**Hand-over after the visit: bare frame for a racing quadcopter**

The customer sells parts to club pilots who fly through a video link. They want a frame kit, without motors or electronics, at 3,000 a year. Pilots break arms most weekends. They want to change one beside the track with a single hex key, leaving the boards in place.

**Size and load**
- 220 mm between motors across the diagonal, with 127 mm (5-inch) propellers. Blades clear each other and the frame by at least 3 mm.
- Bare frame: 130 g at most, inside 225 x 180 x 65 mm, the customer's case.
- Each motor pulls up to 14 N. Flying mass is 650 g, of which battery and action camera on top make 310 g.
- A bad landing presses that payload down with about 140 N. The frame should survive it.
- Used outdoors, on wet grass.

**What the pilot fits**
- Motors up to 28 mm across: M3 holes on a 16 or 19 mm circle, or M2 pairs 16 and 12 mm apart.
- Speed controllers with bare solder joints, taped along the arms.
- Boards 36 mm wide, M3 holes on a 30.5 mm square, on spacers with 6 mm studs.
- Either a 26 mm cased camera, 28 mm over its side mounts, with adjustable tilt, or a bare camera with an M12 lens, looking up 15 to 30 degrees.
- A 15 mm battery strap, a video antenna socket with a 6.35 mm thread, and a battery lead that must not chafe.

**Cost and shop**
Aim for EUR 25 ex works, packed. We are a small sheet-cutting and machining shop. Our dust extraction is not cleared for carbon or glass fibre, and we have no budget for moulds.

## Design

## What the loads ask

Four motors at 14 N lift 56 N. At full throttle the 310 g payload presses on its deck with 56 x 0.31/0.65 = 27 N. The bad landing, at 140 N, is five times worse and governs that deck. Each arm is a cantilever with 14 N at 110 mm from the hub centre. In that landing the whole craft brings 140 x 0.65/0.31 = 294 N, or about 75 N on a foot under each arm.

The frame drives nothing. It needs flat motor seats, a hub that opens with one key, and a place for each of the pilot's parts.

## Where the blades leave room

The arm angle is nearly fixed by the propellers. At 35 degrees from the cross axis, front and rear motors stand 2 x 110 x sin 35 = 126 mm apart, so the 127 mm discs overlap. At 45 degrees the disc edge comes within 14.3 mm of the centreline, but the standoffs beside the camera reach 16.9 mm out. The frame would also be 184 mm long, too long for the case.

I take 37.5 degrees. The discs clear each other by 6.9 mm and the widest part of the top deck, 20 mm from the centreline, by 3.8 mm.

## Layout choices

| Question | Options | Choice and reason |
|---|---|---|
| Arms | One X-shaped plate; four separate arms | Separate. One broken arm on a single plate means stripping the whole craft |
| Hub nuts | Loose locknuts; nuts fixed in the deck | Fixed. Locknuts need a spanner under the boards |
| Camera mount | Screwed bracket; plates trapped between decks | Trapped plates. They add no screws, which serves the EUR 25 aim |
| Plate material | Aluminium; carbon laminate; phenolic laminate | Carbon, bought ready cut. Phenolic is too flexible to fly and cracks in the bad landing |

## The sheet, and who cuts it

Four 4 mm arms hold about 34 cm3. In aluminium they weigh about 37 g more than in carbon, which takes the frame past 130 g. Aluminium thinned to 2.4 mm weighs about the same as the carbon arm but is only about a quarter as stiff (70 x 2.4^3 against 55 x 4^3). It also stays bent after a crash.

Phenolic is light, insulates and can be routed in house. At 7 GPa, though, a 4 mm arm lets the motor seat rise 3.6 mm at full thrust, and at about 130 MPa the top deck cracks in the bad landing. A thicker arm would recover stiffness, but each extra millimetre adds about 12 g a frame. At 5 mm the frame has used up its 130 g, and the motor seat still rises 3.6 x (4/5)^3 = 1.8 mm.

Carbon laminate is the right sheet for flying, at about 55 GPa and 500 MPa along its fibres. Arms and decks must therefore be cut with fibres running lengthwise. Our extraction is not cleared for its dust, so an outside shop delivers all ten plates of a frame cut and washed. That works against the cost aim, but no plate we can cut ourselves does the job.

## Arm and hub

The arm is 18 mm wide and 4 mm thick. At the outer screw hole 14.8 mm of width remains, and the lever is 84.6 mm. Stress is 14 x 84.6/(14.8 x 4^2/6) = 30 MPa, against about 500 MPa. Beyond the hub plates the free length is 80.5 mm, and the motor seat rises 14 x 80.5^3/(3 x 55,000 x 96) = 0.5 mm.

Each root ends in a right-angled point. Four points fill the hub with 0.1 mm between them and locate one another. One outline serves all four places, with two arms turned over, so there is one spare to stock.

The roots lie between the lower deck and an X-shaped clamp plate. Three M3 screws an arm enter from below. Inner and outer screws are 17.3 mm apart along the arm, so thrust loads the inner one with about 14 x 84.6/17.3 = 68 N. A bad landing on the foot, 81 mm out, loads it with 75 x 55.6/17.3 = 241 N.

The nuts have spigots 4.54 mm across, pressed into 4.5 mm seats in the lower deck. They cannot spin or drop. Four nut blocks also carry the board posts on the 30.5 mm square. Each post is 8.5 mm high: its screw ends 2 mm above the deck, leaving 6.5 mm for a 6 mm stud.

## Camera between the decks

Six 35 mm standoffs join the decks and keep the frame inside the case height. Two side plates stand 28.1 mm apart, with three pivot holes each for the cased camera. For a lens-mounted camera, a carrier leans back 21 degrees between them; it is left out for the cased one.

All three plates have tabs in both decks. The side plates are 0.08 mm and the carrier 0.1 mm taller than the standoffs, so the deck screws clamp them.

## Pieces and how they are made

| Piece | Material | Process |
|---|---|---|
| 4 arms, 4 mm | Carbon laminate | Bought ready cut: drilled, routed |
| Lower deck, top deck, clamp plate, 2 mm | Carbon laminate | Bought ready cut: drilled, routed |
| 2 side plates, carrier, 1.5 mm | Carbon laminate | Bought ready cut: routed |
| 4 nut blocks, centre nut | Aluminium 6061-T6 | Milled, tapped, tumbled, anodised |
| 4 landing pads | Foam | Cut on a steel-rule die |
| 6 standoffs, M3 x 35 | Aluminium 6061-T6 | Bought |
| 24 button-head screws, M3 | Blackened steel, to be changed to stainless | Bought |
| Grommet | Rubber | Bought |
| 4 controller sleeves, 20 x 60 mm, loose in the box, still to be added | Heat-shrink tube | Bought |

Routing needs no mould, and a laser would char the resin. A round cutter leaves no square inside corner, so the tab slots have corner reliefs. Holes come first and the outline last, while the sheet still holds the part.

## Ways for wires

Phase wires and speed controllers lie on the flat arms. Carbon conducts and can short bare joints, so the box must hold four heat-shrink sleeves, 20 mm across and 60 mm long, that shrink to half their width. They aren't in the model yet. The pilot shrinks one round each controller before taping it down.

Windows in both decks pass wires, and small slots take cable ties. The battery lead leaves through a grommet at the tail, pushed into an open seat with a narrower mouth. The seat squeezes the grommet oval. One with a 5 mm bore ends up at about 5.6 x 4 mm, and two 3.5 mm wires, usual at this power, need 7 mm. So I take a 6 mm bore, which becomes 7.2 x 4 mm. Its longer seat reaches forward, and the tail stays as narrow. Beside it is a 6.5 mm antenna hole.

## Putting it together, and changing an arm

1. Press the five nut pieces into the lower deck; screw on the standoffs.
2. Turn it over. Fit the first arm with the clamp plate, then slide in the opposite arm and the other two. Tighten crosswise to 0.9 N m, with threadlocker.
3. Turn it back, stand the carrier and side plates in their slots, and lower the top deck with its grommet over the tabs. Fit six screws at 0.5 N m.
4. Stick on the pads.

To change an arm, run out its three screws with a 2 mm key, ease its neighbours' screws half a turn and draw it out. The boards stay on their posts.

## Check against the brief

**With carbon plates the frame carries its flying loads by calculation, but I do not release it to fly until the landing stress at its holes has been worked out, and the nuts' press fit and the arms' vibration have been tried.** The plates' weight leaves hardly anything to spare under 130 g.

| Target | Verdict |
|---|---|
| 220 mm diagonal | Met |
| Blade clearance 3 mm | Met: 3.8 mm at the closest |
| 130 g | Too close to call: by calculation the ten plates weigh 58.8 cm3 x 1.6 g/cm3 = 94.1 g and the rest 34.4 g, about 129 g in all. The sleeves go on the pilot's controllers and are not counted. Plates 2% heavier break the limit: to be weighed before release |
| 225 x 180 x 65 mm | Met: 203 x 163 x 57 mm |
| 14 N a motor | Strength met, 16 times over, with 0.5 mm rise. First vibration estimated near 145 Hz, to be tested |
| Payload at full throttle | Met on strength, against about 500 MPa: 26 MPa in the top deck with the load spread, 52 MPa if it all bears at mid-span |
| 140 N landing | Not shown yet. The plain sections stay below about 500 MPa: 140 x 85.3/8 over 11.1 mm3 gives 135 MPa in the top deck, or 269 MPa if it all bears at mid-span. The lower deck's tail, which takes half the load, reaches 70 x 22.8/13.3 = 120 MPa. The arms reach 75 x 55.6/39.5 = 106 MPa on four feet and 211 MPa on two. Peaks at the screw holes and slots can double these stresses, and must be worked out before release |
| Motor patterns, 28 mm bell | Met: slots take M3 on 16 to 19 mm circles, and M2 pairs at 16 mm and up to 14 mm. The seat's lobes reach 14.3 mm from the motor's centre, and a 28 mm bell 14 mm |
| Taped speed controllers | Open until the four sleeves are added to the kit: the arms are flat, but they conduct. A controller 18 x 6 mm measures 48 mm round, and a sleeve 63 mm before it shrinks |
| Boards and 6 mm studs | Met: posts on the 30.5 mm square leave 6.5 mm for each stud. A 36 mm board reaches 18 mm from the centre, and the nearest standoffs begin at 24 mm |
| Cased camera | Met with 1.5 mm sheet: 28.1 mm between the plates. Sheet at its upper limit, 1.7 mm, leaves 27.95 mm at most, so the plates must spring 0.05 mm. Tilt range to be tested |
| Lens camera, 15 to 30 degrees | Angle met: 21 degrees. To clear the top deck, a 26 mm camera must sit about 4 mm behind the carrier, and a 32 mm board about 12 mm, with the side plates left out |
| Strap, antenna, battery lead | Strap and antenna met: slots 16.5 mm long, and a 6.5 mm hole for the 6.35 mm thread. Battery lead met by size: two 3.5 mm wires need 7 mm, and the seated grommet's bore is about 7.2 x 4 mm. With 0.2 mm to spare, the fit is to be tested |
| One key, boards in place | Met for the frame: every screw takes a 2 mm key. The motor's screws are the pilot's |
| Wet grass | Not met yet: the aluminium is anodised, but wet carbon corrodes it wherever that skin is scratched, as it may be on the pressed nuts and under the standoffs. Blackened steel rusts, so the 24 screws must change to stainless, and the frame must then be tested wet |
| EUR 25 | Not costed. One arm outline, trapped camera plates and stock standoffs serve it; carbon plates give up the saving of in-house routing and have to be quoted. At 3,000 a year we mill 15,000 nut pieces, and our capacity for them has to be worked out |

Other trade-offs:
- Only about 1.4 mm of laminate surrounds the outer nut seats at the deck edge. Carbon yields little, so the 0.04 mm press may crack it or pinch the threads, and that fit must be tried first.
- The screw under each post has 3.8 mm of thread, against 5.8 mm for the others.
- A long standoff with a short side plate loses the clamping, and the tabs alone hold it.
- The carrier must be held at its angle while the top deck goes on.

If the carbon quote takes the kit past EUR 25, would you accept a higher price?

design.py (build123d, millimetres) builds the pieces and their assembly, and ends with product, the parts list, where each made piece names the folder of its shop programs. Its other words: bodies: what moves as one, the first standing still; joins: how the copies of a body hold; joints: a tree, each at 0 in the pose drawn; after: joints that move first; lifted: off the floor for this move; order: each copy with the way it comes from, and how far; show: about six seconds of the product at work; comes_out: pulls right out; carries: the load of its use; yearly: how many are made in a year; spec: the ratings, loads, sizes and flows of such a product; tools: tool points with their payload.

FILE: design.py
"""Frame kit of a racing quadcopter for 5-inch propellers, sold without motors or electronics.

x runs across the craft, y toward the tail, z up. The origin lies on the floor under the hub.
"""
import math

from build123d import *


# ---- Layout
WHEELBASE = 220
SWEEP = 37.5  # each arm's angle from the x axis
ARM_T, DECK_T, CAMERA_T = 4, 2, 1.5
TOP_T = 2
DECK_GAP = 35
DECK_HALF = 18  # half the width of both decks
PAD_L, PAD_W, PAD_H, PAD_AT = 30, 13, 12, 81

REACH = WHEELBASE / 2
ARM_Z = PAD_H
CLAMP_Z = ARM_Z - DECK_T
LOWER_Z = ARM_Z + ARM_T
BAY_Z = LOWER_Z + DECK_T
TOP_Z = BAY_Z + DECK_GAP

# ---- Screws: ISO 7380 M3 button heads, 2 mm key
M3, M3_PITCH, M3_CLEAR = 3, 0.5, 3.2
HEAD_D, HEAD_H, HEAD_RIM, HEAD_FLAT, KEY, KEY_DEPTH, TIP = 5.7, 1.65, 0.25, 2.6, 2, 1.1, 0.35
DECK_SCREW_L, ARM_SCREW_L, POST_SCREW_L = 6, 12, 10

# ---- Hub: three screws an arm
HUB_REACH, HUB_CORNER = 29.5, 4
WING_CROTCH, WING_SHOULDER = 2, 3  # radii where the lower deck's wings leave its sides
CLAMP_CROTCH = 5
STACK = 30.5  # the standard square of flight controllers, M3
INNER_HOLE = (6.4, 4.9)
POST_HOLE = (STACK / 2, STACK / 2)
OUTER_HOLE = (23.4, 11.2)
ARM_HOLES = (INNER_HOLE, OUTER_HOLE, POST_HOLE)
NUT_W, NUT_H = 6.4, 4.5
NUT_WEB, NUT_CROTCH = (10, 7.6), 1.6  # between the centre nut's lobes
POST_D = 5
STACK_STUD, STUD_SPARE = 6, 0.5  # the stud of a standard M3 board spacer or rubber bobbin, and its room above the post screw
POST_H = CLAMP_Z + POST_SCREW_L + STUD_SPARE + STACK_STUD - BAY_Z
NUT_SPAN = math.dist(POST_HOLE, OUTER_HOLE)
THREAD_LEAD = 0.2  # countersink at the mouth of each thread
# Each thread runs down through a spigot, which is pressed into a seat in the lower deck and keeps the nut there
SPIGOT_HOLE, SPIGOT_PRESS, SPIGOT_L, SPIGOT_LEAD = 4.5, 0.04, 1.8, 0.3
SPIGOT_D = SPIGOT_HOLE + SPIGOT_PRESS

# ---- Arm, along its length from the hub
ARM_W = 18
ROOT_PLAY, ROOT_TIP = 0.05, 2  # the four points nest and locate one another, each this far from the hub's middle lines
NECK_FROM, NECK_TO, NECK_R = 91, 101, 25
SEAT_W, SEAT_END = 26, 112.5
LOBE_R, LOBE_SPREAD, LOBE_EDGE, LOBE_ROOT = 14.3, 75, 0.8, 1.3
NOTCH_ANGLE, NOTCH_AT, NOTCH_D = 30, 15.7, 7
SHAFT_HOLE = 8.5
M3_SLOT_W, M3_PATTERN = 3.2, (16, 19)  # 22-size motors: M3 at 16 and 19
M2_SLOT_W, M2_PATTERN = 2.2, (16, 14)  # 18-size motors: M2 at 16 along the arm, up to 14 across

# ---- Standoffs: stock M3 x 35, knurled, with the ends faced square to within 0.05 of the length
STANDOFF_D, STANDOFF_COLLAR = 5, 0.5
KNURL_TEETH, KNURL_ROWS, KNURL_DEPTH = 20, 48, 0.2  # diamond knurl, pitch 0.8
STANDOFF_THREAD, STANDOFF_DRILL, STANDOFF_SINK, TAP_DRILL = 7, 9, 3.2, 2.5
BAY_X, FRONT_Y, MIDDLE_Y = 14.4, -68.5, -26.5
REAR_X, REAR_Y, EAR_R = 14.8, 58.8, 3.6

# ---- Camera bay
CAMERA_W, CAMERA_PLAY = 28, 0.1  # a standard full-size FPV camera (26 mm case) over its M2 side mounts
SIDE_L, SIDE_TAB, SIDE_RELIEF = 35, 4.5, 1.8
SIDE_WAIST_L, SIDE_WAIST_DEPTH, SIDE_WAIST_R = 17.5, 3.7, 4.5  # wire ways along both decks
PIVOT_D, PIVOT_PITCH = 3.2, 5
TAB_PLAY, SHEET_PLAY = 0.2, 0.25  # of a tab in its slot: over its routed width, and over the thickness of cured sheet (+-0.2)
# Play ahead of and behind the carrier's leaning tabs. The decks press its foot forward and its head back, so those two walls stay close
LOWER_LEAN_PLAY, TOP_LEAN_PLAY = (0, 0.35), (0.3, 0.05)
# Over their shoulders the plates are this much taller than the standoffs, so the deck screws spring both decks onto them and clamp the plates.
# The carrier has more, as it bears where the top deck gives most
SIDE_NIP, CARRIER_NIP = 0.08, 0.1
TAB_LEAD, CARRIER_LEAD = 0.3, 0.5  # chamfers that lead the tabs in: on their corners, and behind the carrier's upper one
BONE_D, BONE_IN = 1.2, (0.45, 0.1)  # corner reliefs of the tab slots
CARRIER_W, CARRIER_TAB, CARRIER_TILT, CARRIER_Y = 27.8, 7.5, 21, -65
CARRIER_TAB_L = 3.2  # both tabs pass right through their decks
# A camera hangs in the carrier by its M12 lens, clamped between lock ring and lens holder. The holder sets it back from the plate:
# a 26 mm case clears the top deck from 4 mm back; a 32 mm board from 12 mm back, with the side plates left out.
LENS_D, LENS_AT = 12.3, 26
CAMERA_TIE, CAMERA_TIE_X = (6, 2.5), 10.4  # a slot each side of the lens, for a tie round its holder

SIDE_X = (CAMERA_W + CAMERA_PLAY + CAMERA_T) / 2
SIDE_Y = (FRONT_Y + MIDDLE_Y) / 2
SIDE_H = DECK_GAP + SIDE_NIP
SIN_TILT, COS_TILT, TAN_TILT = (f(math.radians(CARRIER_TILT)) for f in (math.sin, math.cos, math.tan))
CARRIER_H = (DECK_GAP + CARRIER_NIP - CAMERA_T * SIN_TILT) / COS_TILT
CARRIER_Z = BAY_Z - CARRIER_NIP / 2 + CAMERA_T / 2 * SIN_TILT

# ---- Both decks. Outlines are (x, y, corner radius); windows (width, length, corner radius), the top deck's after their y
SPARE_HOLE, SPARE_D = (14.3, 26), 3
TIE_SLOT = (3, 2)

# ---- Lower deck
LOWER_NOSE = [(0, -71.6, 0), (5.5, -71.6, 3), (8.5, -73.6, 3), (DECK_HALF, -73.6, 5)]
LOWER_TAIL_Y = 62.2
LOWER_WINDOW, LOWER_WINDOW_YS = (16, 7.3, 2), (37.7, 52.4)
LOWER_TIE = (14, 49.6)
BAY_WINDOW_Y = -38
BAY_HOLE, BAY_SLOT_Y, BAY_SLOT = (8.1, -50), -54, (11, 3)

# ---- Top deck
TOP_NOSE = [(0, -55, 0), (10.2, -55, 4.5), (10.2, -72, 2.5), (20, -72, 4.5), (20, -56.5, 3), (DECK_HALF, -52.5, 3)]
TOP_NUB = [(DECK_HALF, -2.2, 1.5), (19.5, 0, 1), (DECK_HALF, 2.2, 1.5)]
TOP_WINDOWS = [(-40.3, 13.5, 13.5, 3), (-11.6, 14, 14.5, 3.5), (11.6, 14, 14.5, 3.5), (49, 16, 12, 2)]
CROSS_SLOT = (14.4, 3)
STRAP_SLOT, STRAP_AT = (16.5, 2.7), (14.3, 11.6)
TOP_TIES = [(-12.3, 39.2), (12.3, 39.2), (1.8, 63), (10.8, 63)]
TAIL_Y, TAIL_ROOT, TAIL_CORNER, TAIL_BLEND, TAIL_EDGE = 72.8, (14.4, 60), -12.3, 2, 0.8
ANTENNA, ANTENNA_D, ANTENNA_EAR = (6.2, 72), 6.5, 5.7  # for an SMA bulkhead socket
GROMMET_AT, GROMMET_OVAL, GROMMET_D, GROMMET_BORE = (-6.8, 66.4), 3.2, 9.4, 4  # two 3.5 mm wires pass side by side
GROMMET_LIP, GROMMET_RIM_R, GROMMET_BORE_R = 1.8, 1.6, 0.8
GROMMET_WAIST, GROMMET_MOUTH = 6, 4.6


def both_sides(x, y):
    return [(-x, y), (x, y)]


def four_corners(x, y):
    return [(x, y), (-x, y), (-x, -y), (x, -y)]


def polar(radius, angle):
    return radius * math.cos(math.radians(angle)), radius * math.sin(math.radians(angle))


def on_arm(point):
    """A point of the hub, as the rear left arm sees it: along and across."""
    turned = Vector(point).rotate(Axis.Z, -SWEEP)
    return turned.X, turned.Y


def corners_at(builder, points):
    return [builder.vertices().sort_by_distance((x, y, 0))[0] for x, y in points]


def rounded_outline(corners):
    """A face through (x, y, corner radius)."""
    with BuildSketch() as outline:
        Polygon(*[(x, y) for x, y, _ in corners], align=None)
        for x, y, radius in corners:
            if radius:
                fillet(corners_at(outline, [(x, y)]), radius)
    return outline.sketch


def symmetric(half):
    """The corners of a whole outline from those at +x, which run toward +y."""
    right = [corner for corner in half if corner[0]]
    return right + [(-x, y, radius) for x, y, radius in reversed(right)]


def tab_slot(across, along):
    """A slot for a square tab, with a round relief in each corner."""
    long_in, short_in = BONE_IN
    x_in, y_in = (long_in, short_in) if across > along else (short_in, long_in)
    with BuildSketch() as slot:
        Rectangle(across, along)
        with Locations(*four_corners(across / 2 - x_in, along / 2 - y_in)):
            Circle(BONE_D / 2)
    return slot.sketch


def deck_cuts(deck_z, thickness, lean_play):
    """What both decks share: standoff holes, spare holes, and the slots of the three camera plates."""
    ahead, behind = lean_play
    side_slot = tab_slot(CAMERA_T + SHEET_PLAY, SIDE_TAB + TAB_PLAY)
    carrier_slot = tab_slot(CARRIER_TAB + TAB_PLAY, CAMERA_T / COS_TILT + thickness * TAN_TILT + ahead + behind)
    with BuildSketch() as cuts:
        with Locations(*STANDOFFS):
            Circle(M3_CLEAR / 2)
        with Locations(*both_sides(*SPARE_HOLE)):
            Circle(SPARE_D / 2)
        with Locations((0, SIDE_Y)), Locations(*four_corners(SIDE_X, (SIDE_L - SIDE_TAB) / 2)):
            add(side_slot)
        with Locations((0, CARRIER_Y + (deck_z + thickness / 2 - CARRIER_Z) * TAN_TILT + (behind - ahead) / 2)):
            add(carrier_slot)
    return cuts.sketch


STANDOFFS = both_sides(BAY_X, FRONT_Y) + both_sides(BAY_X, MIDDLE_Y) + both_sides(REAR_X, REAR_Y)
HUB_HOLES = [place for hole in ARM_HOLES for place in four_corners(*hole)]
HEADINGS = (SWEEP, 180 - SWEEP, 180 + SWEEP, -SWEEP)


def make_arm():
    lobe_x, lobe_y = polar(LOBE_R, LOBE_SPREAD)
    with BuildPart() as arm:
        with BuildSketch() as outline:
            with BuildLine():
                Polyline((0, 0), (0, ARM_W / 2), (NECK_FROM, ARM_W / 2), (NECK_TO, SEAT_W / 2), (SEAT_END, SEAT_W / 2), (REACH + lobe_x, lobe_y))
                RadiusArc((REACH + lobe_x, lobe_y), (REACH + LOBE_R, 0), LOBE_R)
                Line((REACH + LOBE_R, 0), (0, 0))
            make_face()
            fillet(corners_at(outline, [(NECK_FROM, ARM_W / 2), (NECK_TO, SEAT_W / 2)]), NECK_R)
            fillet(corners_at(outline, [(SEAT_END, SEAT_W / 2)]), LOBE_ROOT)
            # Three lobes take a crash before the motor does
            with Locations((REACH, 0)), Locations(polar(NOTCH_AT, NOTCH_ANGLE)):
                Circle(NOTCH_D / 2, mode=Mode.SUBTRACT)
            fillet([v for v in outline.vertices() if v.Y > 1 and abs(math.hypot(v.X - REACH, v.Y) - LOBE_R) < 0.01], LOBE_EDGE)
            mirror(about=Plane.XZ)
            # The root fills one quarter of the hub
            point = on_arm((ROOT_PLAY, ROOT_PLAY))
            with Locations(Location(point, -SWEEP)):
                Rectangle(WHEELBASE, WHEELBASE, align=Align.MIN, mode=Mode.INTERSECT)
            fillet(corners_at(outline, [point]), ROOT_TIP)
        extrude(amount=ARM_T)
        with BuildSketch():
            with Locations(*map(on_arm, ARM_HOLES)):
                Circle(M3_CLEAR / 2)
            with Locations((REACH, 0)):
                Circle(SHAFT_HOLE / 2)
                SlotCenterToCenter(M2_PATTERN[0], M2_SLOT_W)
                SlotCenterToCenter(M2_PATTERN[1], M2_SLOT_W, rotation=90)
                with PolarLocations(sum(M3_PATTERN) / 4, 4, start_angle=45):
                    SlotCenterToCenter((M3_PATTERN[1] - M3_PATTERN[0]) / 2, M3_SLOT_W)
        extrude(amount=ARM_T, mode=Mode.SUBTRACT)
    return arm.part


def make_clamp_plate():
    """The X under the four arm roots."""
    with BuildPart() as plate:
        with BuildSketch() as outline:
            for angle in (SWEEP, -SWEEP):
                RectangleRounded(2 * HUB_REACH, ARM_W, HUB_CORNER, rotation=angle)
            fillet(outline.vertices().sort_by_distance((0, 0, 0))[:4], CLAMP_CROTCH)
        extrude(amount=DECK_T)
        with Locations(*HUB_HOLES):
            Hole(M3_CLEAR / 2)
    return plate.part


def make_lower_deck():
    along, across = Vector(polar(1, SWEEP)), Vector(polar(1, SWEEP + 90))
    tip = along * HUB_REACH - across * ARM_W / 2
    shoulder_y = (HUB_REACH - DECK_HALF * along.X) / along.Y
    crotch_y = (DECK_HALF * along.Y - ARM_W / 2) / along.X
    wing = [(DECK_HALF, crotch_y, WING_CROTCH), (tip.X, tip.Y, HUB_CORNER), (DECK_HALF, shoulder_y, WING_SHOULDER)]
    wings = [(x, -y, radius) for x, y, radius in reversed(wing)] + wing
    body = rounded_outline(symmetric(LOWER_NOSE + wings + [(DECK_HALF, REAR_Y, 0), (REAR_X, LOWER_TAIL_Y, 0)]))
    shared = deck_cuts(LOWER_Z, DECK_T, LOWER_LEAN_PLAY)
    with BuildPart() as deck:
        with BuildSketch():
            add(body)
            with Locations(*both_sides(REAR_X, REAR_Y)):
                Circle(EAR_R)
        extrude(amount=DECK_T)
        with BuildSketch():
            add(shared)
            with Locations(*HUB_HOLES):
                Circle(SPIGOT_HOLE / 2)
            with Locations(*both_sides(*BAY_HOLE)):
                Circle(M3_CLEAR / 2)
            with Locations(*[(0, y) for y in (BAY_WINDOW_Y, *LOWER_WINDOW_YS)]):
                RectangleRounded(*LOWER_WINDOW)
            with Locations((0, BAY_SLOT_Y)):
                SlotOverall(*BAY_SLOT, rotation=90)
            with Locations(*both_sides(*LOWER_TIE)):
                SlotOverall(*TIE_SLOT, rotation=90)
        extrude(amount=DECK_T, mode=Mode.SUBTRACT)
    return deck.part


def make_top_deck():
    body = rounded_outline(symmetric(TOP_NOSE + TOP_NUB + [(DECK_HALF, REAR_Y, 0)]))
    shared = deck_cuts(TOP_Z, TOP_T, TOP_LEAN_PLAY)
    # The tail's left edge runs tangent into the antenna ear
    to_root = Vector(TAIL_ROOT) - Vector(ANTENNA)
    tangent = Vector(ANTENNA) + to_root.normalized().rotate(Axis.Z, math.degrees(math.acos(ANTENNA_EAR / to_root.length))) * ANTENNA_EAR
    root_x, root_y = TAIL_ROOT
    with BuildPart() as deck:
        with BuildSketch() as outline:
            add(body)
            Polygon((-root_x, REAR_Y), (root_x, REAR_Y), TAIL_ROOT, (tangent.X, tangent.Y), (ANTENNA[0], TAIL_Y), (TAIL_CORNER, TAIL_Y), (-root_x, root_y), align=None)
            with Locations(*both_sides(REAR_X, REAR_Y)):
                Circle(EAR_R)
            with Locations(ANTENNA):
                Circle(ANTENNA_EAR)
            fillet(corners_at(outline, [(ANTENNA[0] - ANTENNA_EAR, TAIL_Y), *both_sides(root_x, REAR_Y + EAR_R)]), TAIL_BLEND)
            # The grommet's seat, with a narrower mouth that keeps it in
            with Locations(GROMMET_AT):
                SlotCenterToCenter(GROMMET_OVAL, GROMMET_WAIST, rotation=90, mode=Mode.SUBTRACT)
                Rectangle(GROMMET_MOUTH, GROMMET_D, align=(Align.CENTER, Align.MIN), mode=Mode.SUBTRACT)
            lips = [(GROMMET_AT[0] + side * GROMMET_MOUTH / 2, TAIL_Y) for side in (-1, 1)]
            fillet(corners_at(outline, [(TAIL_CORNER, TAIL_Y), *lips]), TAIL_EDGE)
        extrude(amount=TOP_T)
        with BuildSketch():
            add(shared)
            for y, *window in TOP_WINDOWS:
                with Locations((0, y)):
                    RectangleRounded(*window)
            with Locations((0, MIDDLE_Y)):
                SlotOverall(*CROSS_SLOT)
            with Locations(*four_corners(*STRAP_AT)):
                SlotOverall(*STRAP_SLOT, rotation=90)
            with Locations(*TOP_TIES):
                SlotOverall(*TIE_SLOT, rotation=90)
            with Locations(ANTENNA):
                Circle(ANTENNA_D / 2)
        extrude(amount=TOP_T, mode=Mode.SUBTRACT)
    return deck.part


def make_side_plate():
    with BuildPart() as plate:
        with BuildSketch() as outline:
            with GridLocations(SIDE_L - SIDE_TAB, 0, 2, 1):
                Rectangle(SIDE_TAB, DECK_GAP + 2 * TOP_T)
            chamfer(outline.vertices(), TAB_LEAD)
            Rectangle(SIDE_L, SIDE_H)
            with GridLocations(SIDE_L - 2 * SIDE_TAB - SIDE_RELIEF, SIDE_H, 2, 2):
                Circle(SIDE_RELIEF / 2, mode=Mode.SUBTRACT)
            with GridLocations(0, SIDE_H + 2 * (SIDE_WAIST_R - SIDE_WAIST_DEPTH), 1, 2):
                SlotOverall(SIDE_WAIST_L, 2 * SIDE_WAIST_R, mode=Mode.SUBTRACT)
        extrude(amount=CAMERA_T)
        with GridLocations(PIVOT_PITCH, 0, 3, 1):
            Hole(PIVOT_D / 2)
    return plate.part


def make_camera_carrier():
    with BuildPart() as plate:
        with BuildSketch() as outline:
            with Locations((0, CARRIER_H / 2)):
                Rectangle(CARRIER_TAB, CARRIER_H + 2 * CARRIER_TAB_L)
            chamfer(outline.vertices(), TAB_LEAD)
            Rectangle(CARRIER_W, CARRIER_H, align=(Align.CENTER, Align.MIN))
            with Locations((0, CARRIER_H / 2)), GridLocations(CARRIER_TAB + SIDE_RELIEF, CARRIER_H, 2, 2):
                Circle(SIDE_RELIEF / 2, mode=Mode.SUBTRACT)
        extrude(amount=CAMERA_T)
        with BuildSketch():
            with Locations((0, LENS_AT)):
                Circle(LENS_D / 2)
            with Locations(*both_sides(CAMERA_TIE_X, LENS_AT)):
                SlotOverall(*CAMERA_TIE, rotation=90)
        extrude(amount=CAMERA_T, mode=Mode.SUBTRACT)
        with BuildSketch(Plane.YZ), Locations((CARRIER_H + CARRIER_TAB_L, CAMERA_T)):
            RegularPolygon(CARRIER_LEAD, 4)
        extrude(amount=CARRIER_TAB, both=True, mode=Mode.SUBTRACT)
    return plate.part


def knurled_bar(diameter, length):
    """A bar of four-sided teeth, whose tips lie on the diameter."""
    def point(k, row):
        return *polar(diameter / 2 - (k + row) % 2 * KNURL_DEPTH, k * 180 / KNURL_TEETH), length * row / KNURL_ROWS

    flanks = [(point(k, row), point(k + aside, row), point(k, row + up)) for row in range(KNURL_ROWS + 1)
              for k in range(row % 2, 2 * KNURL_TEETH, 2) for aside, up in four_corners(1, 1) if 0 <= row + up <= KNURL_ROWS]
    ends = [[point(k, row) for k in range(2 * KNURL_TEETH)] for row in (0, KNURL_ROWS)]
    return Solid(Shell([Face(Wire.make_polygon(corners)) for corners in flanks + ends]))


def make_standoff():
    """Knurled between two plain collars, and tapped M3 at both ends."""
    bar = knurled_bar(STANDOFF_D, DECK_GAP)
    ends = Plane.XY.rotated((180, 0, 0)), Plane.XY.offset(DECK_GAP)
    with BuildPart() as standoff:
        add(bar)
        with Locations(*ends):
            Cylinder(STANDOFF_D / 2, STANDOFF_COLLAR, align=(Align.CENTER, Align.CENTER, Align.MAX))
            Hole(TAP_DRILL / 2, STANDOFF_DRILL)
            CounterSinkHole(M3 / 2, STANDOFF_SINK / 2, STANDOFF_THREAD, 90)
    return standoff.part


def rims(builder, diameter):
    return builder.edges().filter_by(GeomType.CIRCLE).filter_by(lambda edge: abs(2 * edge.radius - diameter) < 0.01)


def make_nut_block():
    """The nut of an arm's two outer screws. Its post carries the board stack."""
    threads = (0, 0), (NUT_SPAN, 0)
    with BuildPart() as block:
        with BuildSketch():
            SlotCenterPoint((NUT_SPAN / 2, 0), (0, 0), NUT_W)
        extrude(amount=NUT_H)
        Cylinder(POST_D / 2, POST_H, align=(Align.CENTER, Align.CENTER, Align.MIN))
        with Locations(*threads):
            Cylinder(SPIGOT_D / 2, SPIGOT_L, align=(Align.CENTER, Align.CENTER, Align.MAX))
            Hole(M3 / 2)
        chamfer(rims(block, SPIGOT_D).group_by(Axis.Z)[0], SPIGOT_LEAD)
        chamfer(rims(block, M3), THREAD_LEAD)
    return block.part


def make_centre_nut():
    """The nut of the four inner arm screws."""
    with BuildPart() as nut:
        with BuildSketch() as outline:
            Rectangle(*NUT_WEB)
            with Locations(*four_corners(*INNER_HOLE)):
                Circle(NUT_W / 2)
            fillet([v for side in outline.edges().filter_by(GeomType.LINE) for v in side.vertices()], NUT_CROTCH)
        extrude(amount=NUT_H)
        with Locations(*four_corners(*INNER_HOLE)):
            Cylinder(SPIGOT_D / 2, SPIGOT_L, align=(Align.CENTER, Align.CENTER, Align.MAX))
            Hole(M3 / 2)
        chamfer(rims(nut, SPIGOT_D).group_by(Axis.Z)[0], SPIGOT_LEAD)
        chamfer(rims(nut, M3), THREAD_LEAD)
    return nut.part


def make_landing_pad():
    with BuildPart() as pad:
        with BuildSketch():
            SlotOverall(PAD_L, PAD_W)
        extrude(amount=PAD_H)
    return pad.part


def make_grommet():
    """A round grommet as it sits, squeezed oval by its slot."""
    with BuildPart() as grommet:
        with BuildSketch(Plane.XY.offset(-GROMMET_LIP)):
            SlotCenterToCenter(GROMMET_OVAL, GROMMET_D, rotation=90)
        extrude(amount=TOP_T + 2 * GROMMET_LIP)
        with BuildSketch(Plane.XY.offset(-GROMMET_LIP)):
            SlotCenterToCenter(GROMMET_OVAL, GROMMET_BORE, rotation=90)
        extrude(amount=TOP_T + 2 * GROMMET_LIP, mode=Mode.SUBTRACT)
        ends = [grommet.faces().sort_by(Axis.Z)[k] for k in (0, -1)]
        bores = [edge for end in ends for edge in end.inner_wires()[0].edges()]
        fillet([edge for end in ends for edge in end.outer_wire().edges()], GROMMET_RIM_R)
        fillet(bores, GROMMET_BORE_R)
        with BuildSketch():
            Circle(GROMMET_D)
            SlotCenterToCenter(GROMMET_OVAL, GROMMET_WAIST, rotation=90, mode=Mode.SUBTRACT)
        extrude(amount=TOP_T, mode=Mode.SUBTRACT)
    return grommet.part


def button_screw(length):
    with BuildPart() as screw:
        with BuildSketch(Plane.XZ):
            with BuildLine():
                Polyline((HEAD_FLAT / 2, HEAD_H), (0, HEAD_H), (0, -length), (M3 / 2 - TIP, -length), (M3 / 2, TIP - length),
                         (M3 / 2, 0), (HEAD_D / 2, 0), (HEAD_D / 2, HEAD_RIM))
                RadiusArc((HEAD_FLAT / 2, HEAD_H), (HEAD_D / 2, HEAD_RIM), HEAD_D / 2)
            make_face()
        revolve(axis=Axis.Z)
        with BuildSketch(Plane.XY.offset(HEAD_H)):
            RegularPolygon(KEY / 2, 6, major_radius=False)
        extrude(amount=-KEY_DEPTH, mode=Mode.SUBTRACT)
    return screw.part


def make_deck_screw():
    return button_screw(DECK_SCREW_L)


def make_arm_screw():
    return button_screw(ARM_SCREW_L)


def make_post_screw():
    return button_screw(POST_SCREW_L)


# Arms 2 and 4 are the same piece, turned over
ARM_PLACES = [Pos(0, 0, ARM_Z + k % 2 * ARM_T) * Rot(0, 0, heading) * Rot(k % 2 * 180, 0, 0) for k, heading in enumerate(HEADINGS)]
NUT_PLACES = [Location((*post, BAY_Z), math.degrees(math.atan2(outer[1] - post[1], outer[0] - post[0])))
              for post, outer in zip(four_corners(*POST_HOLE), four_corners(*OUTER_HOLE))]
SIDE_PLACES = [Plane((x - CAMERA_T / 2, SIDE_Y, BAY_Z + DECK_GAP / 2), x_dir=(0, 1, 0), z_dir=(1, 0, 0)).location for x in (-SIDE_X, SIDE_X)]
CARRIER_PLACE = Pos(0, CARRIER_Y, CARRIER_Z) * Rot(90 - CARRIER_TILT, 0, 0) * Rot(0, 180, 0) * Pos(0, 0, -CAMERA_T / 2)

if __name__ == "__main__":
    arm, standoff, side_plate, nut_block, pad = make_arm(), make_standoff(), make_side_plate(), make_nut_block(), make_landing_pad()
    deck_screw, arm_screw, post_screw = make_deck_screw(), make_arm_screw(), make_post_screw()
    assembly = Compound(children=[
        Location((0, 0, LOWER_Z)) * make_lower_deck(),  # Lower deck-1
        Location((0, 0, TOP_Z)) * make_top_deck(),  # Top deck-1
        Location((0, 0, CLAMP_Z)) * make_clamp_plate(),  # Clamp plate-1
        *[place * arm for place in ARM_PLACES],  # Arm
        *[place * side_plate for place in SIDE_PLACES],  # Side plate
        CARRIER_PLACE * make_camera_carrier(),  # Camera carrier-1
        *[Location((x, y, BAY_Z)) * standoff for x, y in STANDOFFS],  # Standoff
        *[place * nut_block for place in NUT_PLACES],  # Nut block
        Location((0, 0, BAY_Z)) * make_centre_nut(),  # Centre nut-1
        *[Location((x, y, CLAMP_Z), (180, 0, 0)) * arm_screw for x, y in four_corners(*INNER_HOLE) + four_corners(*OUTER_HOLE)],  # Arm screw
        *[Location((x, y, CLAMP_Z), (180, 0, 0)) * post_screw for x, y in four_corners(*POST_HOLE)],  # Post screw
        *[Location((x, y, LOWER_Z), (180, 0, 0)) * deck_screw for x, y in STANDOFFS],  # Deck screw
        *[Location((x, y, TOP_Z + TOP_T)) * deck_screw for x, y in STANDOFFS],  # Deck screw
        *[Location(polar(PAD_AT, heading), heading) * pad for heading in HEADINGS],  # Landing pad
        Location((*GROMMET_AT, TOP_Z)) * make_grommet(),  # Grommet-1
    ])


def copies(name, numbers):
    return [f"{name}-{n}" for n in numbers]


def carbon(folder):
    """A plate bought ready cut to its drawing, as the shop's dust extraction is not cleared for carbon."""
    return {"folder": folder, "material": "carbon fibre laminate", "finish": "#38363c plastic"}


def anodised(threads, **source):
    """An aluminium piece with M3 threads, each (x, y, from z, to z)."""
    return {**source, "material": "aluminium 6061-T6", "finish": "black anodised",
            "threads": [{"male": False, "d": M3, "pitch": M3_PITCH, "from": [x, y, a], "to": [x, y, b]} for x, y, a, b in threads]}


UP, DOWN = [0, 0, 1], [0, 0, -1]

# The kit has no drives and no electrics: the pilot adds motors, boards, camera and battery.
# The pilot's 28 mm camera tilts on its own screws in the side plates, in place of the carrier, whose angle is fixed.
# What moves here is an arm when it is changed: its three screws run out with one key, and it is drawn from the hub.
ARMS = ("rear left arm", "rear right arm", "front right arm", "front left arm")
SCREWS = dict(zip([f"{arm} {which} screw" for which in ("inner", "outer", "post") for arm in ARMS],
                  copies("Arm screw", range(1, 9)) + copies("Post screw", range(1, 5))))
NUTS = ["Centre nut-1", *copies("Nut block", range(1, 5))]
DRAW_OUT = 40
THRUST = 14  # newtons, of one motor
PAYLOAD_KG, FLYING_KG = 0.31, 0.65  # battery and action camera; the whole craft with them


def unscrew(screw):
    """The degrees that take a screw's tip out of its arm."""
    length = POST_SCREW_L if "post" in screw else ARM_SCREW_L
    return 360 * (length - DECK_T + M3_PITCH) / M3_PITCH


def screws_out(*arms):
    return {screw: unscrew(screw) for screw in SCREWS if screw.startswith(arms)}


def arm_change(*arms):
    moves = (screws_out(*arms), dict.fromkeys(arms, DRAW_OUT), dict.fromkeys(arms, 0), dict.fromkeys(screws_out(*arms), 0))
    return [{"move": move, "seconds": 0.8} for move in moves]


def screw_on(n):
    return {"put": [SCREWS[screw] for screw in screws_out(ARMS[n - 1])], "from": DOWN, "travel": 20}


def slide_in(n):
    return {"put": [f"Arm-{n}"], "from": [*polar(1, HEADINGS[n - 1]), 0], "travel": DRAW_OUT}


product = {
    "name": "Racing quadcopter frame",
    "yearly": 3000,
    "pieces": {
        "Lower deck": carbon("lower_deck"),
        "Top deck": carbon("top_deck"),
        "Clamp plate": carbon("clamp_plate"),
        "Arm": carbon("arm"),
        "Side plate": carbon("side_plate"),
        "Camera carrier": carbon("camera_carrier"),
        "Nut block": anodised([(0, 0, -SPIGOT_L, POST_H), (NUT_SPAN, 0, -SPIGOT_L, NUT_H)], folder="nut_block"),
        "Centre nut": anodised([(x, y, -SPIGOT_L, NUT_H) for x, y in four_corners(*INNER_HOLE)], folder="centre_nut"),
        "Landing pad": {"folder": "landing_pad", "material": "foam", "finish": "black foam"},
        "Standoff": anodised([(0, 0, 0, STANDOFF_THREAD), (0, 0, DECK_GAP, DECK_GAP - STANDOFF_THREAD)],
                             bought=f"knurled aluminium standoff M3 x {DECK_GAP}, {STANDOFF_D} mm round, female at both ends", grams=1.4),
        # Hub screws go in at 0.9 N m; deck screws at 0.5 N m, which puts about 70 MPa on a standoff's end.
        "Arm screw": {"bought": f"ISO7380 M3x{ARM_SCREW_L}", "finish": "blackened steel"},
        "Post screw": {"bought": f"ISO7380 M3x{POST_SCREW_L}", "finish": "blackened steel"},
        "Deck screw": {"bought": f"ISO7380 M3x{DECK_SCREW_L}", "finish": "blackened steel"},
        "Grommet": {"bought": f"rubber grommet, bore 6, for an 8 mm hole in {TOP_T} mm plate", "material": "rubber", "finish": "black rubber", "grams": 0.35},
    },
    "bodies": {
        "frame": ["Lower deck-1"],
        **{arm: [f"Arm-{n}", f"Landing pad-{n}"] for n, arm in enumerate(ARMS, 1)},
        **{screw: [copy] for screw, copy in SCREWS.items()},
    },
    "joints": [
        *[{"name": screw, "type": "screw", "on": "frame", "moves": screw, "at": [x, y, CLAMP_Z], "axis": DOWN, "pitch": M3_PITCH,
           "range": [0, unscrew(screw)], "comes_out": True, "lifted": True} for screw, (x, y) in zip(SCREWS, HUB_HOLES)],
        *[{"name": arm, "type": "slide", "on": "frame", "moves": arm, "at": [0, 0, ARM_Z + ARM_T / 2], "axis": [*polar(1, heading), 0],
           "range": [0, DRAW_OUT], "after": screws_out(arm), "comes_out": True, "lifted": True} for arm, heading in zip(ARMS, HEADINGS)],
    ],
    # The pads are self-adhesive; the grommet is squeezed through the mouth of its slot
    "joins": [*[[nut, "Lower deck-1", "press"] for nut in NUTS], *[[f"Landing pad-{n}", f"Arm-{n}", "glue"] for n in (1, 2, 3, 4)],
              ["Grommet-1", "Top deck-1", "snap"]],
    "order": [
        {"put": ["Lower deck-1"]},
        {"put": NUTS, "from": UP, "travel": 10},
        {"put": copies("Standoff", range(1, 7)), "from": UP, "travel": 10},
        {"put": copies("Deck screw", range(1, 7)), "from": DOWN, "travel": 15},
        # The frame now stands upside down on its standoffs. One gripper holds the first arm with the clamp plate on its root;
        # the others slide in between the plates, the last two until their points meet both neighbours.
        # The screws stay half a turn loose until all are in, and are then tightened crosswise.
        {"put": ["Arm-1"], "from": DOWN, "travel": 15},
        {"put": ["Clamp plate-1"], "from": DOWN, "travel": 15},
        screw_on(1),
        *[step for n in (3, 2, 4) for step in (slide_in(n), screw_on(n))],
        {"put": ["Camera carrier-1"], "from": [0, SIN_TILT, COS_TILT], "travel": 45},
        {"put": copies("Side plate", (1, 2)), "from": UP, "travel": 45},
        {"group": "roof", "steps": [{"put": ["Top deck-1"]}, {"put": ["Grommet-1"], "from": [0, 1, 0], "travel": 20}]},
        # The carrier rests leaning back in its lower slot; one gripper holds it at its angle while the other lowers the deck
        {"put": ["@roof"], "from": UP, "travel": 20},
        {"put": copies("Deck screw", range(7, 13)), "from": UP, "travel": 15},
        {"put": copies("Landing pad", range(1, 5)), "from": DOWN, "travel": 15},
    ],
    "show": arm_change(*ARMS[1::2]) + arm_change(*ARMS[0::2]),
    "tools": [{"on": "Top deck-1", "at": [0, 0, TOP_Z + TOP_T], "payload_kg": PAYLOAD_KG}],
    "carries": [{"on": ["Top deck-1"], "newtons": len(ARMS) * THRUST * PAYLOAD_KG / FLYING_KG}],  # the payload at full throttle
    "spec": {
        "grams": 129,
        "size": [203, 163, 57],
        "mates": [["Nut block-1", "M3"], ["Lower deck-1", f"holes {STACK}"]],
        "loads": [{"on": f"Arm-{n}", "newtons": THRUST, "way": UP, "at": [*polar(REACH, heading), LOWER_Z]} for n, heading in enumerate(HEADINGS, 1)],
    },
}
